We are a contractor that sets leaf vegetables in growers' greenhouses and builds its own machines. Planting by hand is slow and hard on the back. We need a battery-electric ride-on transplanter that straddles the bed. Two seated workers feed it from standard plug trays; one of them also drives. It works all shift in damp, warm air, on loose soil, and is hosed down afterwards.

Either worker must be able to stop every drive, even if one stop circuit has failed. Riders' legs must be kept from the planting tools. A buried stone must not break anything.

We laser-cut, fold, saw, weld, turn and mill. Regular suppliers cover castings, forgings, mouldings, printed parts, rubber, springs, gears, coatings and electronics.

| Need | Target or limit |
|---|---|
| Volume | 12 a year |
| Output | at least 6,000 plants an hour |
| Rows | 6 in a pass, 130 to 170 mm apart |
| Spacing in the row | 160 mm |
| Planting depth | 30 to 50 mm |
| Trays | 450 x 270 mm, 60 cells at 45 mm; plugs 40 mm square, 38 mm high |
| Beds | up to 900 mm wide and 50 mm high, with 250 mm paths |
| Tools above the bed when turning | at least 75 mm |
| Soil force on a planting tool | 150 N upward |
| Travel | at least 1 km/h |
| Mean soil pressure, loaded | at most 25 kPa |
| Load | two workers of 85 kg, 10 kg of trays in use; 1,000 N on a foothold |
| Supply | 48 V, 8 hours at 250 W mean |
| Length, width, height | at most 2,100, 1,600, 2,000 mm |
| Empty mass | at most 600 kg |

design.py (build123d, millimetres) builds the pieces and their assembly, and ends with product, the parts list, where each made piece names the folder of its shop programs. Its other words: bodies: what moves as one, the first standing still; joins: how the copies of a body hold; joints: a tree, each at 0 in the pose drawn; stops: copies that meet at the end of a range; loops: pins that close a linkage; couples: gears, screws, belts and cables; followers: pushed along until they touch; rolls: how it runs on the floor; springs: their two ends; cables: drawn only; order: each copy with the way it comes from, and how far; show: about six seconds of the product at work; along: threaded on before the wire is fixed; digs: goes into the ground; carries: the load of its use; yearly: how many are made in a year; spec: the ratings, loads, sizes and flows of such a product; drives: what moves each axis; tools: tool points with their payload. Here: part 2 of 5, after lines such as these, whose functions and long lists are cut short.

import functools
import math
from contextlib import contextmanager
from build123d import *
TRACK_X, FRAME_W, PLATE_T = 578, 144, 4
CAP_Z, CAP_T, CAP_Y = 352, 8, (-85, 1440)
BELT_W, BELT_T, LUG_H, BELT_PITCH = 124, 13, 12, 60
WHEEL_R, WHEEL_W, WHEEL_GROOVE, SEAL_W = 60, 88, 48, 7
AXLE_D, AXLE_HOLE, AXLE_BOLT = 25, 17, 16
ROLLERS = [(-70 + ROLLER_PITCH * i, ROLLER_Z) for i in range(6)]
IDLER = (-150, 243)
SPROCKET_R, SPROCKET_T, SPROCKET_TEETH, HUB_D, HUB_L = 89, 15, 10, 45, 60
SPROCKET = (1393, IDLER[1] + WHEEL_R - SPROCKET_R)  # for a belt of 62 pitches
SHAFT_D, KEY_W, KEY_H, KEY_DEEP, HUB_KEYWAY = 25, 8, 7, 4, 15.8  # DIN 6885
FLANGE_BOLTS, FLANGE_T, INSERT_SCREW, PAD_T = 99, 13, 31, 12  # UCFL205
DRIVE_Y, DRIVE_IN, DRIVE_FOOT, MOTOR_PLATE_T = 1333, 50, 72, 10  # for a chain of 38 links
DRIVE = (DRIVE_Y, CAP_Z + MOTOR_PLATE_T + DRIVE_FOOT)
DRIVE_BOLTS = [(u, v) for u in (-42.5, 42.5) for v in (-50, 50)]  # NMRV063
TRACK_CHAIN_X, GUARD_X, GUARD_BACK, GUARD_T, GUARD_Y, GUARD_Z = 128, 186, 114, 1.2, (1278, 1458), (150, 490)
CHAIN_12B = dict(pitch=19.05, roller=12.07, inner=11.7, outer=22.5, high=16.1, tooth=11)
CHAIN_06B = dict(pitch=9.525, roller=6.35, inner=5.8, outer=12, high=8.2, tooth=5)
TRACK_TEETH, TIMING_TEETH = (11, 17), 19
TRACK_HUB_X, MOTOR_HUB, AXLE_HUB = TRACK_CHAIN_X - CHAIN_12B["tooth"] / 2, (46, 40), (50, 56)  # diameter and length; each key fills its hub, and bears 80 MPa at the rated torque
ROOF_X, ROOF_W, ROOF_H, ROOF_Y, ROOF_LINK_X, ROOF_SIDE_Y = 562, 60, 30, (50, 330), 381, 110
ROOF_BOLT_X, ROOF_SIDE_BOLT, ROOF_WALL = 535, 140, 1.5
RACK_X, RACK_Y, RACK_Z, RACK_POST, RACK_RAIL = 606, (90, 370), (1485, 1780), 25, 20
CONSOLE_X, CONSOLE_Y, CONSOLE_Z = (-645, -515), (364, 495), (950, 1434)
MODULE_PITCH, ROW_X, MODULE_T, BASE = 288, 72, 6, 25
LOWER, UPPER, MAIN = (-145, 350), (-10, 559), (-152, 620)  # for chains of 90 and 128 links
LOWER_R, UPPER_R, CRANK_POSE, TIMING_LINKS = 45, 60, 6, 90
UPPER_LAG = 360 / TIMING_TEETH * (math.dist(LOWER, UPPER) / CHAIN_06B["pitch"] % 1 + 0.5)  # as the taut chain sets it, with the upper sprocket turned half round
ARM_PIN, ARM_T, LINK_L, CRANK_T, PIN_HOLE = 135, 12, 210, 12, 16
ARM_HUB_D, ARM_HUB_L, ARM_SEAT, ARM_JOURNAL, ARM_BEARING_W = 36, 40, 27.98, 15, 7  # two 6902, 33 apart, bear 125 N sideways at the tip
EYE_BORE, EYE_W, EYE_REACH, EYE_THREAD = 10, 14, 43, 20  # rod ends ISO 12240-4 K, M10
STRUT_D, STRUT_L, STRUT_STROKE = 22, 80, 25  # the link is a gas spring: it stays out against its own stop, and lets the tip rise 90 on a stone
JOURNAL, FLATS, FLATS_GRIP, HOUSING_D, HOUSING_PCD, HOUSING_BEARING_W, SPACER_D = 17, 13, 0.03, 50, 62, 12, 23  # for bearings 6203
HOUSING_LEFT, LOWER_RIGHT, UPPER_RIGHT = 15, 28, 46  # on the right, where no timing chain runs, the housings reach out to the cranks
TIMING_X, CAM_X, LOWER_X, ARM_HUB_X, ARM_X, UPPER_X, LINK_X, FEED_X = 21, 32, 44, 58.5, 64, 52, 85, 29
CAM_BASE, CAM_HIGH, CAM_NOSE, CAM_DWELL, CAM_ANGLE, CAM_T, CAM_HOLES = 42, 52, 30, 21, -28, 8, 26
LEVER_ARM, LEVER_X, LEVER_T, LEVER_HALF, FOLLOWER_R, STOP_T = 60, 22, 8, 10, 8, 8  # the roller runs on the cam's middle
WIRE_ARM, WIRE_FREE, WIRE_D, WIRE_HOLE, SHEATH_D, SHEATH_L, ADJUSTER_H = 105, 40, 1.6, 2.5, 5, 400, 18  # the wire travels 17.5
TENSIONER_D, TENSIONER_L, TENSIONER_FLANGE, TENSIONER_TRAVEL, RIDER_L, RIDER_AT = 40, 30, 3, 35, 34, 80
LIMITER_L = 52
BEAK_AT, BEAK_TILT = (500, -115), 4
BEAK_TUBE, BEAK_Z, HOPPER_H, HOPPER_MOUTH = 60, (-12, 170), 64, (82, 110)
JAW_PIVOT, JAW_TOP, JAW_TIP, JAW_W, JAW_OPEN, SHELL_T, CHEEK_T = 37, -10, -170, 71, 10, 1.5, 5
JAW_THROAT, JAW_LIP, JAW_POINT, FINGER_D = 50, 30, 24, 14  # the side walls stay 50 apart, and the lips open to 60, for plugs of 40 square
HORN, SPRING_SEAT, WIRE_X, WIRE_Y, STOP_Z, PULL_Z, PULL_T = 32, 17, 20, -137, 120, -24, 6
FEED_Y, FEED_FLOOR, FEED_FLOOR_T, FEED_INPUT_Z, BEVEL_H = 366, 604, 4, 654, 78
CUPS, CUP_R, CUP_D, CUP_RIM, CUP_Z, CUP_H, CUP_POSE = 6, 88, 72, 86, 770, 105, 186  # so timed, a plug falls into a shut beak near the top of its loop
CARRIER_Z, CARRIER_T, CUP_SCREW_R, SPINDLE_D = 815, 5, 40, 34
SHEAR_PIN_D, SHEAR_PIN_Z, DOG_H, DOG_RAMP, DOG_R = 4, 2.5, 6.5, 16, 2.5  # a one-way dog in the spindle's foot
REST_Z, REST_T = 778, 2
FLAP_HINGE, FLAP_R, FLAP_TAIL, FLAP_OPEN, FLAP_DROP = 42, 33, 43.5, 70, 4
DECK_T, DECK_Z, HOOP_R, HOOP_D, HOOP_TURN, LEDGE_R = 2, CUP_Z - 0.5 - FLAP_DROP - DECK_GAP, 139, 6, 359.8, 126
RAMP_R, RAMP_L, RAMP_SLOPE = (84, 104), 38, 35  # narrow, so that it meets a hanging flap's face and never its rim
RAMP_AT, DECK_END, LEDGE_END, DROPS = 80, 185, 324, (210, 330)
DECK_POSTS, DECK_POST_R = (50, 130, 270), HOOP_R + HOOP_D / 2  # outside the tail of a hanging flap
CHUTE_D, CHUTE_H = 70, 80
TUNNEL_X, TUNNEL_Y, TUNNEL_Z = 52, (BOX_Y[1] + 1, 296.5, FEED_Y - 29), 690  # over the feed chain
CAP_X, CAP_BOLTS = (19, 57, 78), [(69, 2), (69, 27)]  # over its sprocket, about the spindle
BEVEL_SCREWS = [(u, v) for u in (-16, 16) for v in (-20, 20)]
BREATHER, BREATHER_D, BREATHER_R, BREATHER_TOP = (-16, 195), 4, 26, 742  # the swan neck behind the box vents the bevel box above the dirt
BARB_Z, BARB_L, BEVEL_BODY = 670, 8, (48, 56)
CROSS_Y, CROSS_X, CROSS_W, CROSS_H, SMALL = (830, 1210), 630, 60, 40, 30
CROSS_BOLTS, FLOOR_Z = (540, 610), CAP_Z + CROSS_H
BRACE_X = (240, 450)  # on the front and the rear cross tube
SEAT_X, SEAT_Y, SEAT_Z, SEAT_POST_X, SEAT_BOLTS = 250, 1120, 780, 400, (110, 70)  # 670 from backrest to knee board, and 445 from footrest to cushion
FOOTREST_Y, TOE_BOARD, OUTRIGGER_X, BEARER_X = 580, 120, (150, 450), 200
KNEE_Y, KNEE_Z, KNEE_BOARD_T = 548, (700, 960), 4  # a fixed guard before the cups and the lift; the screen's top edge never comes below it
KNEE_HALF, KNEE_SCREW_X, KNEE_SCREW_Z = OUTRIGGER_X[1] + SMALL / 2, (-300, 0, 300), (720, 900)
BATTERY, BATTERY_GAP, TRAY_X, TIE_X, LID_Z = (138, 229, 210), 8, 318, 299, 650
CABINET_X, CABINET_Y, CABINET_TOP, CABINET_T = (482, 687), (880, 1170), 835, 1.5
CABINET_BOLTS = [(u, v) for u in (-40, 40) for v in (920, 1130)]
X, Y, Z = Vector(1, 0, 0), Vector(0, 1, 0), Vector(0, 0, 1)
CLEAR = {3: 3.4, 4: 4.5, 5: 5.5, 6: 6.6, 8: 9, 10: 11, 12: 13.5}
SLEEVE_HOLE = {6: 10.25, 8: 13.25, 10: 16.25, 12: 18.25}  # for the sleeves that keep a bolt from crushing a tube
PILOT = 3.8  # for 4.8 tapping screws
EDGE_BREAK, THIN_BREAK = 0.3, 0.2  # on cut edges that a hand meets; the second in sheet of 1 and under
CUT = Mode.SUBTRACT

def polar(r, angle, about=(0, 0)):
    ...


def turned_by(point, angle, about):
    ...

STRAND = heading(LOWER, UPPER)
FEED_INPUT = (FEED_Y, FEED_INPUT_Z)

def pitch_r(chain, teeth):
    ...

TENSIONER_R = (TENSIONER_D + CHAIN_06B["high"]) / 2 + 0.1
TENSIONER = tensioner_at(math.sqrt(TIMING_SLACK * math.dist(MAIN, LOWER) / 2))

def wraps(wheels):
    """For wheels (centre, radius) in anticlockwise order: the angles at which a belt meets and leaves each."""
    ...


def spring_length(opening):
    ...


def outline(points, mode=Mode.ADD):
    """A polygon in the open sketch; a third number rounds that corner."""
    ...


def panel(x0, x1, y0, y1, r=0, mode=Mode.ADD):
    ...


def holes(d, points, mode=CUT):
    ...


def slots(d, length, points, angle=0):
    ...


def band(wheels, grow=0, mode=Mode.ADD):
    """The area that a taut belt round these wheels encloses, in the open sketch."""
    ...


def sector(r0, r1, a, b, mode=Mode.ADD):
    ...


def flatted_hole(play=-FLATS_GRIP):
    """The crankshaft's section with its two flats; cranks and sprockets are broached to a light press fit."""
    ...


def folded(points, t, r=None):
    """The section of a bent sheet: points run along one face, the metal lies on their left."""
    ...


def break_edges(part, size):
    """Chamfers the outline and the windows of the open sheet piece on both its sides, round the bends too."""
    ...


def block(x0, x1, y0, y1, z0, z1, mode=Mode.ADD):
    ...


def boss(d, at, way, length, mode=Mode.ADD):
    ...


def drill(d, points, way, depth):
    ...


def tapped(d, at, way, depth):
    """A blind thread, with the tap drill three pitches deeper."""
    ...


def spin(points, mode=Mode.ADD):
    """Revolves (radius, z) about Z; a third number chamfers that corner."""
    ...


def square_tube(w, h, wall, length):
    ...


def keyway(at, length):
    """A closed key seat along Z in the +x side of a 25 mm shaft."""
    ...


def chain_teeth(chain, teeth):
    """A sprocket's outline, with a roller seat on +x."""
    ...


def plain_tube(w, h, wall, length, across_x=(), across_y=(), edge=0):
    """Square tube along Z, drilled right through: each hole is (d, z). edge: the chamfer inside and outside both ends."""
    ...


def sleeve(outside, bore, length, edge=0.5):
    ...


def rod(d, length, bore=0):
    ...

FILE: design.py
def bearing_housing(right):
    """Seats for two 6203; +z is to the right."""
    left, r, t, seat, w = -HOUSING_LEFT, HOUSING_D / 2, MODULE_T / 2, 39.98 / 2, HOUSING_BEARING_W
    with BuildPart() as part:
        spin([(seat, left, 0.5), (r, left, 0.8), (r, t), (37, t, 0.5), (37, t + 6, 0.5), (r, t + 6), (r, right, 0.8), (seat, right, 0.5),
              (seat, right - w), (18, right - w), (18, left + w), (seat, left + w)])
        drill(CLEAR[5], [(*polar(HOUSING_PCD / 2, 90 + 120 * k), t) for k in range(3)], Z, 6)
    return part.part


def make_lower_housing():
    return bearing_housing(LOWER_RIGHT)


def make_upper_housing():
    return bearing_housing(UPPER_RIGHT)


def flats_from(right):
    return 2 - TIMING_X, right + 2


def crankshaft(crank_x, right):
    r, half, land = JOURNAL / 2, crank_x + CRANK_T - 0.5, (HOUSING_BEARING_W - HOUSING_LEFT, right - HOUSING_BEARING_W)
    with BuildPart() as part:
        spin([(0, -half), (r, -half, 0.5), (r, land[0]), (10.5, land[0]), (10.5, land[1]), (r, land[1]), (r, half, 0.5), (0, half)])
        for s, start in zip((-1, 1), flats_from(right)):
            tapped(6, (0, 0, s * half), -s * Z, 17)
            for u in (-1, 1):
                block(-r, r, u * FLATS / 2, u * JOURNAL, start, s * half, CUT)
    return part.part


def make_lower_crankshaft():
    return crankshaft(LOWER_X, LOWER_RIGHT)


def make_upper_crankshaft():
    return crankshaft(UPPER_X, UPPER_RIGHT)


def shaft_spacer(length):
    return sleeve(SPACER_D, JOURNAL + 0.25, length, 0.3)


def make_short_spacer():
    return shaft_spacer(TIMING_X - HOUSING_LEFT)


def make_cam_spacer():  # keeps the crank clear of the roller
    return rod(SPACER_D, LOWER_X - CAM_X - CAM_T, JOURNAL + 0.25)


def make_crank_spacer():
    return shaft_spacer(UPPER_X - TIMING_X - CHAIN_06B["tooth"])


def make_timing_sprocket():  # ISO 606 06B
    with BuildPart() as part:
        with BuildSketch():
            chain_teeth(CHAIN_06B, TIMING_TEETH)
            flatted_hole()
            holes(5, [(17, 0)])  # timing mark
        extrude(amount=CHAIN_06B["tooth"])
    return part.part


CAM_SCREWS = [polar(CAM_HOLES, CAM_ANGLE + a) for a in (0, 180)]


def make_jaw_cam():
    """A tangent cam: two dwells, joined by straight flanks and round noses."""
    noses = [CAM_ANGLE - CAM_DWELL, CAM_ANGLE + CAM_DWELL]
    with BuildPart() as part:
        with BuildSketch():
            Circle(CAM_BASE)
            sector(CAM_BASE - 10, CAM_HIGH, *noses)
            for a in noses:
                band([((0, 0), CAM_BASE), (polar(CAM_HIGH - CAM_NOSE, a), CAM_NOSE)])
            flatted_hole(0.15)
            holes(CLEAR[6], CAM_SCREWS)
        extrude(amount=CAM_T)
    return part.part


def crank(throw, weight):
    with BuildPart() as part:
        with BuildSketch():
            band([((0, 0), 20), ((throw, 0), 15)])
            sector(12, weight, 115, 245)
            flatted_hole()
            holes(PIN_HOLE, [(throw, 0)])
        extrude(amount=CRANK_T)
    return part.part


def make_lower_crank():
    return crank(LOWER_R, 62)


def make_upper_crank():
    return crank(UPPER_R, 44)


def crank_pin(collar, shoulder, journal, length):
    """Its collar lies on the crank at z = 0, and its spigot is plug-welded from behind. The journal ends short of what the end screw clamps on it."""
    foot, end, spigot = 2 - CRANK_T, collar + length - 0.3, (PIN_HOLE - 0.1) / 2
    with BuildPart() as part:
        spin([(0, foot), (spigot, foot, 1), (spigot, 0), (11, 0), (11, collar - 0.5), (shoulder / 2, collar - 0.5), (shoulder / 2, collar),
              (journal / 2, collar), (journal / 2, end, 0.5), (0, end)])
        tapped(6, (0, 0, end), -Z, 17)
    return part.part


def make_lower_crank_pin():
    return crank_pin(ARM_HUB_X - LOWER_X - CRANK_T, 18, ARM_JOURNAL, ARM_HUB_L)


def make_upper_crank_pin():
    return crank_pin(LINK_X - EYE_W / 2 - UPPER_X - CRANK_T, 13, EYE_BORE - 0.02, EYE_W)


def make_planting_arm(edge=EDGE_BREAK):
    """It starts on its hub, and its far end lies on the beak tube's front face."""
    face = lambda z: turned_by((-BEAK_TUBE / 2, z), BEAK_TILT, BEAK_AT)
    with BuildPart() as part:
        with BuildSketch():
            outline([(0, -12), (ARM_PIN, -15), (400, -10, 100), face(98), face(136), (400, 10, 100), (ARM_PIN, 15), (0, 12)])
            holes(ARM_HUB_D, [(0, 0)])
            holes(EYE_BORE, [(ARM_PIN, 0)])
        extrude(amount=ARM_T)
        break_edges(part, edge)
    return part.part


def make_arm_hub(seat=ARM_SEAT):  # its two seats are bored after it is welded to the arm
    r, w, length, lead_in = seat / 2, ARM_BEARING_W, ARM_HUB_L, 0.5 + (ARM_SEAT - seat) / 2
    with BuildPart() as part:
        spin([(r, 0, lead_in), (ARM_HUB_D / 2, 0, 1), (ARM_HUB_D / 2, length, 1), (r, length, lead_in), (r, length - w), (12.5, length - w), (12.5, w), (r, w)])
    return part.part


def make_arm_spacer():  # between the inner rings
    return sleeve(19, ARM_JOURNAL + 0.25, ARM_HUB_L - 2 * ARM_BEARING_W, 0.3)


def make_cam_lever():
    """A bell crank, with the roller on -x. Its long arm points rearward and carries the sheath's end; the jaw springs draw it back through the wire"""
    with BuildPart() as part:
        with BuildSketch():
            band([((-LEVER_ARM, 0), 8), ((0, 0), 12)])
            outline([turned_by(p, -STRAND, (0, 0)) for p in ((0, -LEVER_HALF), (WIRE_ARM - 10, 0), (WIRE_ARM - 10, LEVER_HALF), (0, LEVER_HALF))])
            holes(12, [(0, 0)])
            holes(6, [(-LEVER_ARM, 0)])
        extrude(amount=LEVER_T)
    return part.part


def make_lever_axle():  # grooves for DIN 6799 8
    seat, clip = LEVER_X - 0.1, LEVER_X + LEVER_T + 0.2
    half = [(8, seat), (4.97, seat), (4.97, clip), (4, clip), (4, clip + 1.1), (4.97, clip + 1.1), (4.97, clip + 3.5, 0.5), (0, clip + 3.5)]
    with BuildPart() as part:
        spin([(r, -z, *c) for r, z, *c in half[::-1]] + half)
    return part.part


def make_sheath_stop():  # lies on the lever's end
    with BuildPart() as part:
        with BuildSketch():
            panel(-28, 9, -9, 9, 4)
            holes(8, [(0, 0)])
        extrude(amount=STOP_T)
    return part.part


def make_wire_anchor():  # the wire's nipple lies under it
    reach = LEVER_X + LEVER_T / 2 - MODULE_T / 2
    with BuildPart() as part:
        with BuildSketch():
            outline([(0, -12), (reach + 8, -8, 6), (reach + 8, 8, 6), (0, 12)])
            holes(WIRE_HOLE, [(reach, 0)])
        extrude(amount=STOP_T)
    return part.part


def make_chain_tensioner():
    return sleeve(TENSIONER_D, 14.25, TENSIONER_L - TENSIONER_FLANGE - 0.6, 1)


def make_tensioner_sleeve():  # takes the bolt's force past the plastic, and its flange bridges the slot
    with BuildPart() as part:
        spin([(4.25, 0, 0.3), (12, 0, 0.5), (12, TENSIONER_FLANGE, 0.5), (7, TENSIONER_FLANGE), (7, TENSIONER_L, 0.3), (4.25, TENSIONER_L, 0.3)])
    return part.part


# ---------------------------------------------------------------- beak

def make_beak_tube():
    return plain_tube(BEAK_TUBE, BEAK_TUBE, 2, BEAK_Z[1] - BEAK_Z[0])


def half_pyramid(low, high, length, gap=0, trim=None):
    """Half of a square funnel, folded in a U; low and high are its outer (half width, depth) at z = 0 and z = length, trim its outline from the front."""
    with BuildPart() as form:
        for plane, a, b, mode in ((Plane.XZ, low[0], high[0], Mode.ADD), (Plane.YZ, low[1], high[1], Mode.INTERSECT)):
            with BuildSketch(plane):
                outline([(u * (a + (b - a) * f) if u < 0 or mode == Mode.ADD else 20, f * length) for u, f in ((-1, -0.1), (1, -0.1), (1, 1.1), (-1, 1.1))])
            extrude(amount=100, both=True, mode=mode)
        fillet([e for e in form.edges() if 0 < e.center().Z < length and e.center().Y < 0], 2 * SHELL_T)
    with BuildPart() as kept:
        with BuildSketch(Plane.XZ.offset(gap)):
            outline(trim or [(-100, 0), (100, 0), (100, length), (-100, length)])
        extrude(amount=100)
    skin = [face for f in form.faces() if 0.01 < -f.normal_at().Z < 0.9 for face in (f & kept.part).faces()]
    with BuildPart() as part:
        add(Solid.thicken(Shell(skin), -SHELL_T))
    return part.part


def make_hopper_half():
    return half_pyramid((BEAK_TUBE / 2 - 0.2, BEAK_TUBE / 2 - 0.2), (HOPPER_MOUTH[0] / 2, HOPPER_MOUTH[1] / 2), HOPPER_H)


def make_jaw_shell():
    """The front wall narrows the way most, the side walls only a little. It runs on below the side walls as a spade, whose lip meets the other jaw's."""
    length, half = JAW_TOP - JAW_TIP, JAW_THROAT / 2
    side = [(JAW_POINT / 2, 0), (half - 2, JAW_LIP), (JAW_W, JAW_LIP), (JAW_W, length)]
    return half_pyramid((half, SHELL_T + 0.2), (JAW_W / 2, JAW_W / 2), length, 0.1, side + [(-x, z) for x, z in side[::-1]])


def cheek():
    """About the jaw's pivot: the pad that is welded to the shell, and the horn with the spring's tongue."""
    Circle(10)
    outline([(0, 0), (4, -24, 4), (26, -24, 4), (26, 7), (SPRING_SEAT - 5, 12, 3), (SPRING_SEAT - 5, HORN - 8), (SPRING_SEAT, HORN - 7), (SPRING_SEAT, HORN - 3),
             (SPRING_SEAT + 6, HORN - 2.5), (SPRING_SEAT + 6, HORN + 2.5), (SPRING_SEAT - 0.5, HORN + 3), (SPRING_SEAT - 1.2, HORN + 8), (0, HORN + 8, 8)])


def make_finger_cheek():  # its front arm carries the pull bar
    with BuildPart() as part:
        with BuildSketch():
            cheek()
            band([((WIRE_Y + JAW_PIVOT, PULL_Z + PULL_T / 2), 10), ((0, -2), 13)])
            panel(20, JAW_PIVOT, -4.2, 4.2)
            holes(FINGER_D, [(JAW_PIVOT, 0)], Mode.ADD)
            holes(10, [(0, 0)])
        extrude(amount=CHEEK_T)
    return part.part


def make_fork_cheek():
    with BuildPart() as part:
        with BuildSketch():
            cheek()
            panel(16, JAW_PIVOT + 5, -FINGER_D, FINGER_D, 3)
            slots(FINGER_D + 0.4, 22, [(JAW_PIVOT + 10, 0)])
            holes(10, [(0, 0)])
        extrude(amount=CHEEK_T)
    return part.part


def make_jaw_sleeve():
    return sleeve(2 * JAW_PIVOT - BEAK_TUBE, 8.2, JAW_W - 0.6)


PIN_CLIP = JAW_W / 2 + CHEEK_T + 0.3


def make_jaw_pin():  # grooves for DIN 6799 6
    half = [(4, PIN_CLIP), (3, PIN_CLIP), (3, PIN_CLIP + 0.8), (4, PIN_CLIP + 0.8), (4, PIN_CLIP + 3, 0.5), (0, PIN_CLIP + 3)]
    with BuildPart() as part:
        spin([(r, -z, *c) for r, z, *c in half[::-1]] + half)
    return part.part


def make_beak_stop():  # welded to the arm's side, which takes the sheath's thrust
    root = ARM_X + ARM_T - ROW_X
    with BuildPart() as part:
        with BuildSketch():
            outline([(root, -14), (WIRE_X + 10, -10, 6), (WIRE_X + 10, 10, 6), (root, 14)])
            holes(8, [(WIRE_X, 0)])
        extrude(amount=STOP_T)
    return part.part


def make_pull_bar():
    with BuildPart() as part:
        with BuildSketch():
            Rectangle(JAW_W, 16)
            holes(5, [(-WIRE_X, 0), (WIRE_X, 0)])  # for a left and a right row
        extrude(amount=PULL_T)
    return part.part


JAW_SPRING = dict(wire=1.2, outer=11, active_coils=12, free_length=56)


def jaw_spring(opening):
    return rod(JAW_SPRING["outer"], spring_length(opening), JAW_SPRING["outer"] - 2 * JAW_SPRING["wire"])


def make_jaw_spring():
    return jaw_spring(0)


def make_pressed_jaw_spring():
    return jaw_spring(JAW_OPEN)


# ---------------------------------------------------------------- cup feed

def make_feed_floor():  # the bevel box's slots take up the weldments' error
    drops = [polar(CUP_R, a) for a in DROPS]
    with BuildPart() as part:
        with BuildSketch():
            panel(-30, 30, -70, 36, 8)
            panel(-TUNNEL_X - 5, TUNNEL_X + 5, -100, -50, 8)
            panel(0, CAP_X[2] + 2, -20, 42, 8)
            for p in drops:
                band([((0, -20), 22), (p, CHUTE_D / 2 + 8)])
            for a, root in zip(DECK_POSTS, ((0, 10), (0, 10), (0, -50))):
                band([(root, 18), (polar(DECK_POST_R, a), 9)])
            holes(CHUTE_D - 3, drops)
            slots(CLEAR[5], 4, BEVEL_SCREWS, 90)
            holes(CLEAR[5], CAP_BOLTS)
        extrude(amount=FEED_FLOOR_T)
    return part.part


def make_drop_chute():
    return rod(CHUTE_D, CHUTE_H, CHUTE_D - 3)


def make_chain_tunnel():  # from the box to the chutes
    (y0, y1, y2), top, floor = TUNNEL_Y, TUNNEL_Z + GUARD_T, FEED_FLOOR + FEED_FLOOR_T
    with BuildPart() as part:
        with BuildSketch(Plane.XZ.offset(-y1)):
            folded([(TUNNEL_X, floor), (TUNNEL_X, top), (-TUNNEL_X, top), (-TUNNEL_X, floor)], GUARD_T)
        extrude(amount=y1 - y0)
        with BuildSketch(Plane.XY.offset(TUNNEL_Z)):
            side = [(TUNNEL_X - 4, y1), (TUNNEL_X - 11, y1 + 14), (TUNNEL_X - 11, y2)]
            outline(side + [(-x, y) for x, y in side[::-1]])
        extrude(amount=GUARD_T)
        drill(8.4, [(0, FEED_Y - DECK_POST_R, TUNNEL_Z), (*BREATHER, TUNNEL_Z)], Z, GUARD_T)
    return part.part


def make_sprocket_cap():  # about the spindle
    (x0, x1, x2), floor, rear, relief = CAP_X, FEED_FLOOR + FEED_FLOOR_T, 39, 2 * GUARD_T + 1.5
    with BuildPart() as part:
        with BuildSketch(Plane.XZ.offset(relief - rear)):
            folded([(x0, TUNNEL_Z), (x1, TUNNEL_Z), (x1, floor), (x2, floor)], GUARD_T)
        extrude(amount=rear - relief + 7)
        with BuildSketch(Plane.XY.offset(floor + relief + GUARD_T)):
            folded([(x0, rear), (x1, rear), (x1, 0)], GUARD_T)
        extrude(amount=TUNNEL_Z - floor - 2 * relief - GUARD_T)
        with BuildSketch(Plane.XY.offset(TUNNEL_Z)):
            front = TUNNEL_Y[2] + 1 - FEED_Y
            outline([(x0, front), (x1 - 14, front), (x1 - 3, front + 15), (x1 - 3, rear), (x0, rear)])
        extrude(amount=GUARD_T)
        drill(CLEAR[5], [(*p, floor) for p in CAP_BOLTS], Z, GUARD_T)
    return part.part


def make_deck_post():
    return rod(8, DECK_Z - DECK_T - HOOP_D - FEED_FLOOR - FEED_FLOOR_T)


def make_feed_hoop():
    with BuildPart() as part:
        with BuildSketch(Plane.XZ):
            holes(HOOP_D, [(HOOP_R, 0)], Mode.ADD)
        revolve(axis=Axis.Z, revolution_arc=HOOP_TURN)
    return part.part


def make_flap_deck():
    """+x runs along the ramp's crest. Plain flaps fall off the deck's end, tailed ones off the ledge's"""
    with BuildPart() as part:
        with BuildSketch(Plane.XY.offset(-DECK_T)):
            sector(48, HOOP_R + 2, 14, DECK_END - RAMP_AT)
            sector(LEDGE_R, HOOP_R + 2, 14, LEDGE_END - RAMP_AT)
            panel(*RAMP_R, 4, 40)
        extrude(amount=DECK_T)
        with BuildSketch(Plane.YZ.offset(RAMP_R[0])):
            folded([(8, 0), (0, 0), polar(RAMP_L, 180 + RAMP_SLOPE)], DECK_T)
        extrude(amount=RAMP_R[1] - RAMP_R[0])
    return part.part


SPINDLE_Z = FEED_FLOOR + FEED_FLOOR_T + BEVEL_H + 2


def spindle_blank():
    r, top = SPINDLE_D / 2, CARRIER_Z - SPINDLE_Z
    with BuildPart() as part:
        spin([(0, 32.2), (7, 28), (7, 0, 0.5), (r, 0, 1), (r, 28), (r - 2, 28), (r - 2, 32), (r, 32), (r, 84), (r - 2, 84), (r - 2, 88), (r, 88),
              (r, top), (10, top), (10, top + CARRIER_T + 4, 1), (0, top + CARRIER_T + 4)])
    return part.part


def make_feed_spindle():
    """It stands loose on the bevel box's shaft. The shear pin drives the dog's square face; in reverse it runs under the ramp and lifts the carousel, which stays behind.
    Held for a moment, the carousel drops home at one angle only, and is in time again."""
    face = SHEAR_PIN_D / 2
    with BuildPart() as part:
        add(spindle_blank())
        with BuildSketch(Plane.XZ):
            outline([(face, 0), (face, DOG_H, DOG_R), (face - DOG_RAMP, 0)])
        extrude(amount=SPINDLE_D / 2, mode=CUT)
    return part.part


def make_cup_carrier():
    with BuildPart() as part:
        with BuildSketch():
            Circle(CUP_R - CUP_D / 2 + 6)
            holes(CUP_D + 0.4, [polar(CUP_R, 360 / CUPS * k) for k in range(CUPS)])
            holes(5, [polar(CUP_SCREW_R, 360 / CUPS * k) for k in range(CUPS)])
            holes(20.3, [(0, 0)])
        extrude(amount=CARRIER_T)
    return part.part


CUP_WAIST, CUP_WALL, CUP_TAB_T, EAR_X, EAR_Y, FLAP_PIN = CUP_H - 32, 2.5, 4, (7.3, 10.2), 33, (FLAP_HINGE, -0.5)
CUP_OUTSIDE = [(CUP_D / 2 - 1.4, 0), (CUP_D / 2, CUP_WAIST), (CUP_RIM / 2, CUP_H)]
CUP_INSIDE = [(r - CUP_WALL, z) for r, z in CUP_OUTSIDE]


def make_cup_rest():  # backs the cups' feet, so that a hand on a rim doesn't bend the tab
    (foot, _), (waist, _) = CUP_OUTSIDE[:2]
    with BuildPart() as part:
        with BuildSketch():
            Circle(CUP_R - CUP_D / 2 + 8)
            holes(2 * (foot + (waist - foot) * (REST_Z + REST_T - CUP_Z) / CUP_WAIST) + 0.3, [polar(CUP_R, 360 / CUPS * k) for k in range(CUPS)])
            holes(SPINDLE_D + 0.3, [(0, 0)])
        extrude(amount=REST_T)
    return part.part


def cup_moulding():
    """+x is outward, +y the way it travels. The bridge between the ears stops the flap."""
    tab, nose, crest = CARRIER_Z + CARRIER_T - CUP_Z, FLAP_HINGE + 4, polar(8.5, FLAP_OPEN, FLAP_PIN)
    with BuildPart() as part:
        with BuildSketch(Plane.YZ):
            outline([(EAR_Y, 0), (EAR_Y + 0.3, -4.15), (FLAP_HINGE, -4), crest, (EAR_Y, crest[1] + 0.5)])
            holes(7, [FLAP_PIN], Mode.ADD)
        extrude(amount=EAR_X[1], both=True)
        with BuildSketch(Plane.XY.offset(-5)):
            for s in (-1, 1):
                outline([(s * EAR_X[0], EAR_Y), (s * EAR_X[1], EAR_Y), (s * (EAR_X[1] - 0.2), nose), (s * (EAR_X[0] + 0.2), nose)][::s])
        extrude(amount=15, mode=Mode.INTERSECT)
        with BuildSketch(Plane.YZ):
            outline([(EAR_Y, 3.5), polar(4.6, FLAP_OPEN, FLAP_PIN), crest, (EAR_Y, crest[1] + 0.5)])
        extrude(amount=sum(EAR_X) / 2, both=True)
        with BuildSketch(Plane.XY.offset(tab)):
            outline([(CUP_SCREW_R - CUP_R - 8, -8, 4), (-EAR_Y, -10), (-EAR_Y, 10), (CUP_SCREW_R - CUP_R - 8, 8, 4)])
        extrude(amount=CUP_TAB_T)
        spin([(0, 0), *CUP_OUTSIDE, (0, CUP_H)])
        spin([(0, 0), *CUP_INSIDE, (0, CUP_H)], CUT)
    return part.part


def make_feed_cup():
    with BuildPart() as part:
        add(cup_moulding())
        drill(CLEAR[5], [(CUP_SCREW_R - CUP_R, 0, CARRIER_Z + CARRIER_T - CUP_Z)], Z, CUP_TAB_T)
        drill(3, [(-EAR_X[1], *FLAP_PIN)], X, 2 * EAR_X[1])
    return part.part


def flap(tail):
    """About its hinge; the heel meets the cup when it hangs open."""
    with BuildPart() as part:
        with BuildSketch(Plane.XY.offset(-FLAP_DROP)):
            holes(2 * FLAP_R, [(0, -FLAP_HINGE)], Mode.ADD)
            if tail:
                panel(0, FLAP_TAIL, -FLAP_HINGE - 5, -FLAP_HINGE + 5, 2)
        extrude(amount=FLAP_DROP - 0.5)
        with BuildSketch(Plane.YZ):
            outline([(-14, -FLAP_DROP), (0, -3.4), (7, -2.5), (7, 0), (0, 0), (0, -0.5), (-14, -0.5)])
            Circle(3.4)
            Circle(1.7, mode=CUT)
        extrude(amount=7, both=True)
    return part.part


def make_plain_flap():
    return flap(False)


def make_tailed_flap():
    return flap(True)


# ---------------------------------------------------------------- rear frame

def make_cross_tube():
    return plain_tube(CROSS_W, CROSS_H, 2, 2 * CROSS_X, across_y=[(SLEEVE_HOLE[10], CROSS_X + s * u) for s in (-1, 1) for u in CROSS_BOLTS], edge=EDGE_BREAK)


def make_battery_bearer():
    return plain_tube(SMALL, SMALL, 2, CROSS_Y[1] - CROSS_Y[0] - CROSS_W)


BRACE = Vector(BRACE_X[1] - BRACE_X[0], CROSS_Y[1] - CROSS_Y[0] - CROSS_W, 0)
BRACE_MITRE = BRACE.get_angle(Y)


def make_frame_brace():  # takes the racking of a skid turn, so that the bolts at the tracks carry no moment
    with BuildPart() as part:
        with Locations((0, 0, -SMALL)):
            add(plain_tube(SMALL, SMALL, 2, BRACE.length + 2 * SMALL))
        for z, keep in ((0, Keep.TOP), (BRACE.length, Keep.BOTTOM)):
            split(bisect_by=Plane((0, 0, z), z_dir=(-BRACE.X, 0, BRACE.Y)), keep=keep)
    return part.part

def make_footrest_arm():
    return plain_tube(SMALL, SMALL, 2, CROSS_Y[0] - CROSS_W / 2 - KNEE_Y)


def make_footrest(edge=EDGE_BREAK):  # its toe board stands between the knee guard's posts
    rear = CROSS_Y[0] - 22
    with BuildPart() as part:
        with BuildSketch(Plane.YZ):
            folded([(FOOTREST_Y - 25, TOE_BOARD), (FOOTREST_Y, 0), (rear, 0)], 2)
        extrude(amount=KNEE_HALF - SMALL - 2, both=True)
        block(-KNEE_HALF, KNEE_HALF, FOOTREST_Y + 10, rear, 0, 2)
        break_edges(part, edge)
    return part.part


def make_knee_post():
    """+x is inboard; drilled through, so that it serves on both sides."""
    length = KNEE_Z[1] - FLOOR_Z
    with BuildPart() as part:
        add(plain_tube(SMALL, SMALL, 1.5, length, across_y=[(PILOT, z - FLOOR_Z) for z in KNEE_SCREW_Z]))
        split(bisect_by=Plane((0, 0, length - SMALL / 2), z_dir=(-1, 0, -1)))
    return part.part


def make_knee_rail():
    """+x is down."""
    with BuildPart() as part:
        square_tube(SMALL, SMALL, 1.5, 2 * KNEE_HALF)
        drill(PILOT, [(0, SMALL / 2, KNEE_HALF + x) for x in KNEE_SCREW_X], -Y, 1.5)
        split(bisect_by=Plane((0, 0, SMALL / 2), z_dir=(-1, 0, 1)))
        split(bisect_by=Plane((0, 0, 2 * KNEE_HALF - SMALL / 2), z_dir=(-1, 0, -1)))
    return part.part


KNEE_SCREWS = [(x, KNEE_Z[1] - SMALL / 2) for x in KNEE_SCREW_X] + [(u * OUTRIGGER_X[1], z) for u in (-1, 1) for z in KNEE_SCREW_Z]


def make_knee_board():  # its slots let it grow in the heat
    with BuildPart() as part:
        with BuildSketch():
            panel(-KNEE_HALF + 2, KNEE_HALF - 2, KNEE_Z[0], KNEE_Z[1] - 3, 8)
            slots(CLEAR[5], 3, KNEE_SCREWS)
        extrude(amount=KNEE_BOARD_T)
    return part.part


def make_seat_post():
    return plain_tube(SMALL, SMALL, 2, SEAT_Z - SMALL - FLOOR_Z)


def make_seat_rail():
    return plain_tube(SMALL, SMALL, 2, CROSS_Y[1] - CROSS_Y[0] + SMALL)


SEAT_BOLT_X = [u * SEAT_X + v * SEAT_BOLTS[0] for u in (-1, 1) for v in (-1, 1)]


def make_seat_runner():
    half = SEAT_POST_X - SMALL / 2
    return plain_tube(SMALL, SMALL, 2, 2 * half, across_y=[(SLEEVE_HOLE[8], half + x) for x in SEAT_BOLT_X])


TRAY_HALF, LID_SCREW_Z = BATTERY[1] / 2 + 6, 85


def make_battery_tray(edge=EDGE_BREAK):
    with BuildPart() as part:
        with BuildSketch(Plane.YZ):
            folded([(-TRAY_HALF, LID_SCREW_Z + 12), (-TRAY_HALF, 0), (TRAY_HALF, 0), (TRAY_HALF, LID_SCREW_Z + 12)], 2)
        extrude(amount=TRAY_X + 4, both=True)
        drill(CLEAR[8], [(s * TIE_X, 0, 0) for s in (-1, 1)], Z, 2)
        drill(PILOT, [(s * TIE_X, -TRAY_HALF, LID_SCREW_Z) for s in (-1, 1)], Y, 2 * TRAY_HALF)
        break_edges(part, edge)
    return part.part


def make_battery_clamp():
    return plain_tube(SMALL, SMALL, 2, 2 * TRAY_X + 8, across_y=[(SLEEVE_HOLE[8], TRAY_X + 4 + s * TIE_X) for s in (-1, 1)])


def make_battery_spacer():  # stands between the tray's walls, under the clamp; it keeps the air gap, and gives as a case bulges
    side = [(TRAY_HALF - 2.5, 0, 4), (TRAY_HALF - 2.5, 30), (SMALL, 30), (SMALL, BATTERY[2])]
    with BuildPart() as part:
        with BuildSketch():
            outline(side + [(-u, *rest) for u, *rest in side[::-1]])
        extrude(amount=BATTERY_GAP)
    return part.part


def make_battery_lid():
    half, top = TRAY_HALF + 1, LID_Z - FLOOR_Z
    with BuildPart() as part:
        with BuildSketch(Plane.YZ):
            folded([(half, LID_SCREW_Z - 10), (half, top), (-half, top), (-half, LID_SCREW_Z - 10)], 1)
        extrude(amount=TRAY_X + 4, both=True)
        drill(CLEAR[5], [(s * TIE_X, -half, LID_SCREW_Z) for s in (-1, 1)], Y, 2 * half)
    return part.part


# ---------------------------------------------------------------- cabinet and console

LID_X = CABINET_X[1] - CABINET_T
GASKET_T, GASKET_GAP, LID_LAND, LID_EDGE = 3, 2, 25, 15  # foam, squeezed by a third
OPEN_X, CONSOLE_BACK = LID_X - GASKET_GAP, CONSOLE_Y[0] - GASKET_GAP
SIDE_SCREWS = [[(y, CAP_Z + LID_EDGE + (CABINET_TOP - CAP_Z - 2 * LID_EDGE) * k / 3) for k in range(4)] for y in (CABINET_Y[0] + LID_EDGE, CABINET_Y[1] - LID_EDGE)]
SILL_SCREWS = [(sum(CABINET_Y) / 2, z) for z in (CAP_Z + LID_EDGE, CABINET_TOP - LID_EDGE)]
LID_SCREWS = SIDE_SCREWS[0] + SIDE_SCREWS[1] + SILL_SCREWS
MOUNT_X, MOUNT_T, MOUNT_Y, MOUNT_Z = CABINET_X[0] + CABINET_T, 6, (906, 1144), (478, 820)
MOUNT_SCREWS = [(y, z) for y in (MOUNT_Y[0] + 10, MOUNT_Y[1] - 10) for z in (MOUNT_Z[0] + 10, MOUNT_Z[1] - 10)]
DRIVERS, CONVERTER, FUSE, CONTACTOR, TERMINALS, PRECHARGER = [(936 + 54 * k, 575) for k in range(3)], (1106, 570), (1103, 680), (1103, 755), (1020, 672), (948, 672)
FIXINGS = {"driver": [(0, -68), (0, 68)], "converter": [(0, -54), (0, 54)], "fuse": [(-32, 0), (32, 0)], "contactor": [(-30, 0), (30, 0)],
           "terminals": [(-26, 0), (26, 0)], "precharger": [(-29, 0), (29, 0)]}
BOARD, BOARD_SIZE, BOARD_LIFT = (985, 745), (150, 100), 10
BOARD_HOLES = [(u * (BOARD_SIZE[0] / 2 - 5), v * (BOARD_SIZE[1] / 2 - 5)) for u in (-1, 1) for v in (-1, 1)]
PLUGS = {"left ram": (-47, -41), "right ram": (-9, -41), "supply": (50, -41), "planter driver": (-50, 42), "left driver": (-32, 42), "right driver": (-14, 42),
         "console": (14, 42), "sensor": (40, 42), "depth": (55, 42), "stop": (-66, 30), "seat": (-66, 19)}  # on the board
ENTRY, ENTRY_CUT, ENTRY_SCREWS, ENTRY_PITCH = (1025, 435), (160, 50), [(-89, 0), (89, 0)], 20
ENTRY_ROWS = [{"right ram": 6, "left ram": 6, "interlock": 6, "console": 7, "left power": 10, "left signal": 6, "right signal": 6, "seat": 4},
              {"planter power": 9, "planter signal": 6, "sensor": 4, "depth": 4, "minus": 7, "plus": 7, "right power": 10}]  # each cable's diameter
ENTRY_HOLES = {name: ((k - (len(row) - 1) / 2) * ENTRY_PITCH, v, d) for row, v in zip(ENTRY_ROWS, (-12, 12)) for k, (name, d) in enumerate(row.items())}
PANEL_HOLE, ISOLATOR, CHARGER, CABINET_STOP = 22.5, (625, 690), (625, 560), (560, 940)
CONSOLE_MID, CONSOLE_POSTS = sum(CONSOLE_X) / 2, (985, 1405)
CONTROLS = [("Stop button", 0, 1350), ("Key switch", -28, 1280), ("Battery gauge", 28, 1280), ("Selector switch", -28, 1220), ("Selector switch", 28, 1220),
            ("Setting knob", -28, 1160), ("Setting knob", 28, 1160), ("Joystick", 0, 1070)]
MOUNTED = [*[("driver", p) for p in DRIVERS], ("converter", CONVERTER), ("fuse", FUSE), ("contactor", CONTACTOR), ("terminals", TERMINALS), ("precharger", PRECHARGER)]


def shifted(points, by):
    return [(u + by[0], v + by[1]) for u, v in points]


def make_cabinet_body():
    x0, (y0, y1), t = CABINET_X[0], CABINET_Y, CABINET_T
    with BuildPart() as part:
        with BuildSketch(Plane.XY.offset(CAP_Z + 2)):
            folded([(OPEN_X, y1 - LID_LAND), (OPEN_X, y1), (x0, y1), (x0, y0), (OPEN_X, y0), (OPEN_X, y0 + LID_LAND)], t)
        extrude(amount=CABINET_TOP - CAP_Z - 4)
        with BuildSketch(Plane.YZ.offset(x0)):
            with Locations(ENTRY):
                RectangleRounded(*ENTRY_CUT, 4)
            holes(PILOT, shifted(ENTRY_SCREWS, ENTRY), Mode.ADD)
            holes(CLEAR[5], MOUNT_SCREWS, Mode.ADD)
        extrude(amount=t, mode=CUT)
        drill(6.4, [(OPEN_X, *p) for side in SIDE_SCREWS for p in side], -X, t)
        drill(PANEL_HOLE, [(x, y1, z) for x, z in (ISOLATOR, CHARGER)], -Y, t)
    return part.part


def end_plate(x0, x1, y0, y1, d=0, points=()):
    with BuildPart() as part:
        with BuildSketch():
            panel(x0, x1, y0, y1, 2)
            if d:
                holes(d, points)
        extrude(amount=2)
    return part.part


def make_cabinet_floor():
    return end_plate(CABINET_X[0], OPEN_X, *CABINET_Y, CLEAR[8], shifted(CABINET_BOLTS, (TRACK_X, 0)))


def make_cabinet_roof():
    return end_plate(CABINET_X[0], OPEN_X, *CABINET_Y, PANEL_HOLE, [CABINET_STOP])


def make_cabinet_sill():  # the gasket's land above and below the opening, about its screw
    half = (CABINET_Y[1] - CABINET_Y[0]) / 2 - LID_LAND
    with BuildPart() as part:
        with BuildSketch():
            panel(-half, half, 2 - LID_EDGE, LID_LAND - LID_EDGE)
            holes(6.4, [(0, 0)])
        extrude(amount=CABINET_T)
    return part.part


def make_cabinet_lid(edge=EDGE_BREAK):
    with BuildPart() as part:
        with BuildSketch():
            panel(*CABINET_Y, CAP_Z, CABINET_TOP, 3)
            holes(CLEAR[5], LID_SCREWS)
        extrude(amount=CABINET_T)
        break_edges(part, edge)
    return part.part


def make_lid_gasket():
    with BuildPart() as part:
        with BuildSketch():
            panel(CABINET_Y[0] + 3, CABINET_Y[1] - 3, CAP_Z + 3, CABINET_TOP - 3, 3)
            panel(CABINET_Y[0] + LID_LAND, CABINET_Y[1] - LID_LAND, CAP_Z + LID_LAND, CABINET_TOP - LID_LAND, 3, CUT)
            holes(10, LID_SCREWS)
        extrude(amount=GASKET_T)
    return part.part


def make_mounting_plate():  # spreads the drivers' heat into the wall
    with BuildPart() as part:
        with BuildSketch():
            panel(*MOUNT_Y, *MOUNT_Z, 4)
            holes(5, MOUNT_SCREWS)
            holes(4, [p for kind, at in MOUNTED for p in shifted(FIXINGS[kind], at)])
            holes(3, shifted(BOARD_HOLES, BOARD))
        extrude(amount=MOUNT_T)
    return part.part


def make_controller_board():
    with BuildPart() as part:
        with BuildSketch():
            Rectangle(*BOARD_SIZE)
            holes(3.2, BOARD_HOLES)
        extrude(amount=1.6)
    return part.part


def make_console_body(edge=EDGE_BREAK):
    (x0, x1), (y0, y1), (z0, z1) = CONSOLE_X, CONSOLE_Y, CONSOLE_Z
    with BuildPart() as part:
        with BuildSketch(Plane.XY.offset(z0 + 2)):
            folded([(x1, y0), (x1, y1), (x0, y1)], CABINET_T)
        extrude(amount=z1 - z0 - 4)
        drill(PANEL_HOLE, [(CONSOLE_MID + u, y1, z) for _, u, z in CONTROLS], -Y, CABINET_T)
        drill(CLEAR[5], [(CONSOLE_MID, y1, z) for z in CONSOLE_POSTS], -Y, CABINET_T)
        break_edges(part, edge)
    return part.part


def make_console_side():
    return end_plate(CONSOLE_Y[0], CONSOLE_Y[1] - CABINET_T, CONSOLE_Z[0] + 2, CONSOLE_Z[1] - 2)


def make_console_roof():
    return end_plate(*CONSOLE_X, *CONSOLE_Y)


CONSOLE_GLANDS = [(CONSOLE_MID + u, CONSOLE_Y[0] + 55) for u in (30, -30)]


def make_console_floor():
    return end_plate(*CONSOLE_X, *CONSOLE_Y, PANEL_HOLE, CONSOLE_GLANDS)


def make_console_back():
    return end_plate(CONSOLE_X[0] - 4, CONSOLE_X[1] + 4, CONSOLE_Z[0] - 4, CONSOLE_Z[1] + 4)


def make_console_gasket():
    (x0, x1), (z0, z1) = CONSOLE_X, CONSOLE_Z
    with BuildPart() as part:
        with BuildSketch():
            panel(x0 - 4, x1 + 4, z0 - 4, z1 + 4, 2)
            panel(x0 + 8, x1 - 8, z0 + 8, z1 - 8, 2, CUT)
        extrude(amount=GASKET_T)
    return part.part


def make_console_post():  # its length sets the gasket's squeeze
    length = CONSOLE_Y[1] - CABINET_T - CONSOLE_BACK
    with BuildPart() as part:
        spin([(0, 0), (6, 0, 0.5), (6, length, 0.5), (0, length)])
        tapped(5, (0, 0, length), -Z, 14)
    return part.part


# ---------------------------------------------------------------- standard parts

HEX = {5: (8, 3.5, 4.7, 6.3), 6: (10, 4, 5.2, 7), 8: (13, 5.3, 6.8, 9.2), 10: (16, 6.4, 8.4, 11.4), 12: (18, 7.5, 10.8, 14.4), 16: (24, 10, 14.8, 19.6)}
BEARINGS = {6005: (25, 32, 47, 12), 6203: (17, 24.4, 40, 12), 6902: (15, 19.2, 28, 7)}
SEALING_WASHER_T, LARGE_WASHER_T = 1, 2
WASHERS = {5: (5.3, 10, 1), 6: (6.4, 12, 1.6), 8: (8.4, 16, 1.6), 10: (10.5, 20, 2), 12: (13, 24, 2.5)}


def hexagon(flats, z0, z1):
    with BuildSketch(Plane.XY.offset(z0), mode=Mode.PRIVATE) as section:
        RegularPolygon(flats / 2, 6, major_radius=False)
    extrude(section.sketch, z1 - z0)


def shank(d, length):
    spin([(0, -length), (d / 2, -length, min(0.6, 0.12 * d)), (d / 2, 0), (0, 0)])


def make_bolt(d, length):
    with BuildPart() as part:
        hexagon(HEX[d][0], 0, HEX[d][1])
        shank(d, length)
    return part.part


def make_nut(d, insert=False):
    flats, _, high, over = HEX[d]
    with BuildPart() as part:
        hexagon(flats, 0, high)
        if insert:
            boss(0.9 * flats, (0, 0, high), Z, over - high)
        drill(d, [(0, 0, 0)], Z, over)
    return part.part


def make_lock_nut(d):
    return make_nut(d, True)


def make_cap_screw(d, length):
    with BuildPart() as part:
        boss({3: 5.5, 4: 7, 5: 8.5, 6: 10, 8: 13}[d], (0, 0, 0), Z, d)
        shank(d, length)
    return part.part


def domed_screw(d, length, head, high):
    with BuildPart() as part:
        spin([(0, 0), (head / 2, 0), (head / 2, 0.2 * high), (0.4 * head, 0.65 * high), (0.22 * head, high), (0, high)])
        shank(d, length)
    return part.part


def make_button_screw(d, length):
    return domed_screw(d, length, {5: 9.5, 6: 10.5}[d], 0.55 * d)


def make_tapping_screw(d, length):
    return domed_screw(d, length, 1.9 * d, 0.83 * d)


def make_set_screw(d, length):
    with BuildPart() as part:
        shank(d, length)
    return part.part


def make_threaded_rod(d, length):
    return make_set_screw(d, length)


def make_washer(d):
    return rod(WASHERS[d][1], WASHERS[d][2], WASHERS[d][0])


def make_shaft_washer():
    return rod(22, LARGE_WASHER_T, 6.6)


def make_slot_washer():
    return rod(24, LARGE_WASHER_T, 8.4)


def make_shoulder_screw():
    with BuildPart() as part:
        spin([(0, -38), (4, -38, 0.6), (4, -25), (4.99, -25), (4.99, 0), (8, 0), (8, 7, 0.6), (0, 7)])
    return part.part


def make_e_clip(d):
    with BuildPart() as part:
        with BuildSketch():
            Circle(d)
            holes(d, [(0, 0)])
            panel(0, 2 * d, -0.42 * d, 0.42 * d, 0, CUT)
        extrude(amount={6: 0.7, 8: 1}[d])
    return part.part


def make_flap_pin():  # the knurl, 3.2 over its crests, is drawn at its mean size
    with BuildPart() as part:
        spin([(0, 0), (1.5, 0, 0.3), (1.5, 17.3), (1.54, 17.5), (1.54, 20), (0, 20)])
    return part.part


def make_shear_pin():  # shears at 8.5 N m, which is 65 N at a cup's rim; the knurl is drawn at its mean size
    r = SHEAR_PIN_D / 2
    with BuildPart() as part:
        spin([(0, 0), (r - 0.02, 0, 0.3), (r - 0.02, 10), (r + 0.04, 10.2), (r + 0.04, 16), (r - 0.02, 16.2), (r - 0.02, 22, 0.3), (0, 22)])
    return part.part


def make_wheel_seal():
    """Its open side, at z = 0, faces the bearing."""
    with BuildPart() as part:
        spin([(AXLE_D / 2, 1.5), (21.5, 1.5), (21.5, 0), (23.6, 0, 0.5), (23.6, SEAL_W), (AXLE_D / 2, SEAL_W)])
    return part.part


def make_jaw_bush():
    return rod(10.04, CHEEK_T, 8.06)


def make_key(length):
    """Along Z, its back on x = 0."""
    with BuildPart() as part:
        with BuildSketch(Plane((0, 0, 0), x_dir=Z, z_dir=X)):
            SlotOverall(length, KEY_W)
        extrude(amount=KEY_H)
    return part.part


def make_inner_ring(size):
    bore, race, _, width = BEARINGS[size]
    return rod(race, width, bore)


def make_outer_ring(size):
    _, race, outside, width = BEARINGS[size]
    r, shield, rim = race / 2 + 0.05, outside / 2 - 0.16 * (outside - race), outside / 2
    with BuildPart() as part:
        spin([(r, 0.3), (shield, 0.3), (shield, 0), (rim, 0), (rim, width), (shield, width), (shield, width - 0.3), (r, width - 0.3)])
    return part.part


def make_clinch_nut():
    with BuildPart() as part:
        spin([(2.5, -0.9), (3.2, -0.9), (3.2, 0), (4.35, 0), (4.35, 2), (2.5, 2)])
    return part.part


def make_board_spacer():
    return rod(6, BOARD_LIFT, 3.2)


def tube_plug(w, h, wall):
    with BuildPart() as part:
        with BuildSketch():
            RectangleRounded(w, h, 2 * wall)
        extrude(amount=2)
        with BuildSketch():
            RectangleRounded(w - 2 * wall, h - 2 * wall, wall)
            RectangleRounded(w - 2 * wall - 4, h - 2 * wall - 4, wall, mode=CUT)
        extrude(amount=-12)
    return part.part


def make_rack_plug():
    return tube_plug(RACK_POST, RACK_POST, 1.5)


def make_seat_rail_plug():
    return tube_plug(SMALL, SMALL, 2)


def make_roof_plug():
    return tube_plug(ROOF_W, ROOF_H, ROOF_WALL)


# ---------------------------------------------------------------- bought units

def run_of(wheels):
    """A belt's length, where each wheel's wrap begins along it, and a function for the point and the outward angle at a distance."""
    legs, starts, total = [], [], 0
    for k, ((centre, r), (a, b)) in enumerate(zip(wheels, wraps(wheels))):
        after, s = wheels[(k + 1) % len(wheels)]
        arc, span = r * math.radians(b - a), math.dist(polar(r, b, centre), polar(s, b, after))
        legs.append((total, arc, centre, r, a, b))
        starts.append(total)
        total += arc + span

    def at(distance):
        start, arc, centre, r, a, b = [leg for leg in legs if leg[0] <= distance % total][-1]
        d = distance % total - start
        angle = min(a + math.degrees(d / r), b)
        return polar(max(d - arc, 0), b + 90, polar(r, angle, centre)), angle

    return total, starts, at


def roller_chain(chain, sprockets, *rolls):
    """Round sprockets (centre, teeth, angle of a roller seat) and plain rolls (centre, radius); the side plates are drawn as bands"""
    wheels = [(centre, pitch_r(chain, teeth)) for centre, teeth, _ in sprockets] + list(rolls)
    total, starts, at = run_of(wheels)
    seated = []
    for (_, teeth, phase), (_, r), (a, b), start in zip(sprockets, wheels, wraps(wheels), starts):
        first = (phase - a) % (360 / teeth) - 360 / teeth
        seated.append([start + r * math.radians(first + 360 / teeth * k) for k in range(int((b - a - first) / (360 / teeth)) + 2)])
    spots = []
    for here, there in zip(seated, seated[1:] + [[seated[0][0] + total]]):
        count = round((there[0] - here[-1]) / chain["pitch"])
        spots += here + [here[-1] + (there[0] - here[-1]) * k / count for k in range(1, count)]
    with BuildPart() as part:
        for s in (-1, 1):
            with BuildSketch(Plane.XY.offset(s * chain["inner"] / 2)):
                band(wheels, chain["high"] / 2)
                band(wheels, -chain["high"] / 2, CUT)
            extrude(amount=s * (chain["outer"] - chain["inner"]) / 2)
        with BuildSketch(Plane.XY.offset(-chain["inner"] / 2)):
            holes(chain["roller"], [at(d)[0] for d in spots], Mode.ADD)
        extrude(amount=chain["inner"])
    return part.part


def make_track_chain():
    return roller_chain(CHAIN_12B, [(SPROCKET, TRACK_TEETH[1], 0), (DRIVE, TRACK_TEETH[0], 0)])


def make_timing_chain():
    return roller_chain(CHAIN_06B, [(LOWER, TIMING_TEETH, CRANK_POSE), (UPPER, TIMING_TEETH, CRANK_POSE - UPPER_LAG + 180), (MAIN, TIMING_TEETH, 0)],
                        (TENSIONER, TENSIONER_R))


def make_feed_chain():
    return roller_chain(CHAIN_06B, [(MAIN, TIMING_TEETH, 0), (FEED_INPUT, TIMING_TEETH, 0)])


def hub_sprocket(chain, teeth, bore, hub, length):
    """Teeth at z = 0, keyway on +x (the small bore sits on a flat), set screw on +y."""
    with BuildPart() as part:
        with BuildSketch():
            chain_teeth(chain, teeth)
        extrude(amount=chain["tooth"])
        boss(hub, (0, 0, 0), Z, length)
        drill(bore, [(0, 0, 0)], Z, length)
        if bore == SHAFT_D:
            block(0, HUB_KEYWAY, -KEY_W / 2, KEY_W / 2, 0, length, CUT)
        drill(6, [(0, 0, length - 6)], Y, hub)
    return part.part


def make_motor_sprocket():
    return hub_sprocket(CHAIN_12B, TRACK_TEETH[0], SHAFT_D, *MOTOR_HUB)


def make_axle_sprocket():
    return hub_sprocket(CHAIN_12B, TRACK_TEETH[1], SHAFT_D, *AXLE_HUB)


def make_shaft_sprocket():
    return hub_sprocket(CHAIN_06B, TIMING_TEETH, SHAFT_D, 45, 25)


def make_torque_limiter():  # it lets go and comes back in at one angle only, so the module keeps its timing; drawn as one piece
    with BuildPart() as part:
        add(hub_sprocket(CHAIN_06B, TIMING_TEETH, SHAFT_D, 45, LIMITER_L))
        spin([(22, 11), (33, 11, 1), (33, 27), (30, 27), (30, LIMITER_L - 12, 1), (22, LIMITER_L - 12)])
    return part.part


def make_chain_rider():
    return sleeve(TENSIONER_D, 8.4, RIDER_L, 1)


def make_feed_sprocket():
    return hub_sprocket(CHAIN_06B, TIMING_TEETH, 12, 26, 19)


def make_track_belt():
    """Two staggered rows of T lugs outside; guide lugs and the sprocket's pockets inside."""
    wheels = [(SPROCKET, SPROCKET_R), (IDLER, WHEEL_R), (ROLLERS[0], WHEEL_R), (ROLLERS[-1], WHEEL_R)]
    half, t = BELT_W / 2, BELT_T / 2
    total, _, at = run_of([(centre, r + t) for centre, r in wheels])
    count = round(total / BELT_PITCH)
    first = (SPROCKET_R + t) * math.radians(-wraps(wheels)[0][0] % 360 - (360 if -wraps(wheels)[0][0] % 360 > 180 else 0))
    bar = [(t - 2, -9), (t + LUG_H, -4), (t + LUG_H, 4), (t - 2, 9)]
    stem = [(t - 4, 0), (t + LUG_H - 2, 0), (t + LUG_H - 2, 15), (t - 6, 22)]
    guide = [(2 - t, -11), (2 - t, 11), (-t - 20, 5), (-t - 20, -5)]
    pocket = [(-t - 3, -16), (t - 3, -10), (t - 3, 10), (-t - 3, 16)]
    rows = [(bar, 0, 7, half), (bar, 0.5, -half, -7), (stem, 0, 24, 38), (stem, 0.5, -38, -24), (guide, 0.5, 10, 22), (guide, 0.5, -22, -10), (pocket, 0, -9, 9)]
    with BuildPart() as part:
        with BuildSketch():
            band(wheels, BELT_T)
            band(wheels, 0, CUT)
        extrude(amount=half, both=True)
        for shape, phase, z0, z1 in rows:
            with BuildSketch(Plane.XY.offset(z0)):
                with Locations(*(Pos(*p) * Rot(0, 0, a) for p, a in (at(first + (k + phase) * total / count) for k in range(count)))):
                    Polygon(*shape, align=None)
            extrude(amount=z1 - z0, mode=CUT if shape is pocket else Mode.ADD)
    return part.part


def make_flange_housing():
    with BuildPart() as part:
        with BuildSketch():
            band([((-FLANGE_BOLTS / 2, 0), 15.5), ((0, 0), 34)])
            band([((0, 0), 34), ((FLANGE_BOLTS / 2, 0), 15.5)])
            holes(16, [(-FLANGE_BOLTS / 2, 0), (FLANGE_BOLTS / 2, 0)])
        extrude(amount=FLANGE_T)
        spin([(0, FLANGE_T), (33, FLANGE_T), (31, 27, 2), (0, 27)])
        drill(34.2, [(0, 0, 0)], Z, 27)
    return part.part


def make_flange_insert():  # of its two set screws one is drawn
    with BuildPart() as part:
        spin([(SHAFT_D / 2, 2), (17, 2), (17, 36, 1), (SHAFT_D / 2, 36)])
        drill(6, [(0, 0, INSERT_SCREW)], Y, 17)
    return part.part


def worm_gearmotor(centres, drum, half, motor, length):
    """Output along X through the origin, worm along Z at y = centres, the motor above it with its brake and encoder."""
    top = drum + 30
    boss(2 * drum, (-28, 0, 0), X, 56)
    boss(2 * drum - 44 if half > 50 else 100, (-half, 0, 0), X, 2 * half)
    boss(54, (0, centres, 4 - drum), Z, top + drum - 4)
    with BuildSketch(Plane.XY.offset(top), mode=Mode.PRIVATE) as frame:
        with Locations((0, centres)):
            RectangleRounded(motor, motor, 10)
    extrude(frame.sketch, length)
    boss(motor - 8, (0, centres, top + length), Z, 58)
    drill(36.2, [(-half, 0, 0)], X, 2 * half)
    drill(68.2, [(-12.1, 0, 0)], X, 24.2)  # room of the worm wheel


def make_track_gearmotor():
    with BuildPart() as part:
        block(-52, 52, -72, 72, -DRIVE_FOOT, 8 - DRIVE_FOOT)
        block(-28, 28, -44, 44, 8 - DRIVE_FOOT, -30)
        worm_gearmotor(63, 62, 52, 86, 150)
        block(-26, 26, -8, 22, 150, 200)  # terminal box
        drill(CLEAR[8], [(u, v, -DRIVE_FOOT) for u, v in DRIVE_BOLTS], Z, 8)
    return part.part


def make_track_gearmotor_output():  # +z is inboard
    tip = TRACK_HUB_X - DRIVE_IN + MOTOR_HUB[1] + 4
    with BuildPart() as part:
        spin([(0, -52), (18, -52), (18, -12), (34, -12), (34, 12), (18, 12), (18, 54), (SHAFT_D / 2, 54), (SHAFT_D / 2, tip, 1), (0, tip)])
        keyway(TRACK_HUB_X - DRIVE_IN + MOTOR_HUB[1] / 2, MOTOR_HUB[1])
    return part.part


def make_planting_gearmotor():
    with BuildPart() as part:
        worm_gearmotor(50, 54, 46, 80, 105)
        for k in range(4):
            drill(8, [(46, *polar(42.5, 45 + 90 * k))], -X, 14)
    return part.part


def make_planting_gearmotor_output():
    with BuildPart() as part:
        spin([(SHAFT_D / 2, -46), (18, -46), (18, -12), (34, -12), (34, 12), (18, 12), (18, 46), (SHAFT_D / 2, 46)])
        block(0, HUB_KEYWAY, -KEY_W / 2, KEY_W / 2, -46, 46, CUT)
    return part.part


def make_breather_grommet():
    with BuildPart() as part:
        spin([(2.1, -5), (4.4, -5, 0.8), (4.4, 0), (6, 0), (6, 2, 0.5), (2.1, 2)])
    return part.part


def make_bevel_box():
    rise = FEED_INPUT_Z - FEED_FLOOR - FEED_FLOOR_T
    with BuildPart() as part:
        with BuildSketch():
            RectangleRounded(*BEVEL_BODY, 4)
        extrude(amount=BEVEL_H)
        boss(3, (BREATHER[0], -BEVEL_BODY[1] / 2, BARB_Z - FEED_FLOOR - FEED_FLOOR_T), -Y, BARB_L)
        drill(14.2, [(0, 0, rise + 6.1)], Z, BEVEL_H)
        drill(12.2, [(-8, 0, rise)], X, 32)
        drill(5, [(*p, 0) for p in BEVEL_SCREWS], Z, 12)
    return part.part


def make_bevel_box_input():
    with BuildPart() as part:
        boss(12, (0, 0, -7), Z, FEED_X + 26)
        block(-6, 6, 5, 6, FEED_X, FEED_X + 19, CUT)
    return part.part


def make_bevel_box_output():
    """Its origin lies at the spindle's foot."""
    low = FEED_INPUT_Z + 6.2 - SPINDLE_Z
    with BuildPart() as part:
        boss(13.96, (0, 0, low), Z, 28 - low)
        drill(SHEAR_PIN_D, [(0, -7, SHEAR_PIN_Z)], Y, 14)
    return part.part


def make_cam_follower():
    with BuildPart() as part:
        spin([(0, -16), (3, -16, 0.5), (3, 0), (6, 0), (6, 0.6), (FOLLOWER_R, 0.6), (FOLLOWER_R, 11.6), (6, 11.6), (6, 12.2), (0, 12.2)])
    return part.part


def make_lever_bush():
    return rod(12, LEVER_T, 10)


def make_rod_end():
    """About its ball, with its shank on +x."""
    with BuildPart() as part:
        boss(28, (0, 0, -5.25), Z, 10.5)
        boss(15, (12, 0, 0), X, EYE_REACH - 12)
        boss(19, (EYE_REACH - 6.5, 0, 0), X, 6.5)
        drill(10, [(EYE_REACH, 0, 0)], -X, EYE_THREAD)
        Sphere(9.56, mode=CUT)
    return part.part


def make_rod_end_ball():
    with BuildPart() as part:
        Sphere(9.52)
        Box(20, 20, EYE_W, mode=Mode.INTERSECT)
        drill(EYE_BORE, [(0, 0, -EYE_W / 2)], Z, EYE_W)
    return part.part


STRUT_STUD = 14  # in each rod end
STRUT_ROD_L = LINK_L - 2 * EYE_REACH - STRUT_L + STRUT_STUD  # what stands out of the body, with its thread
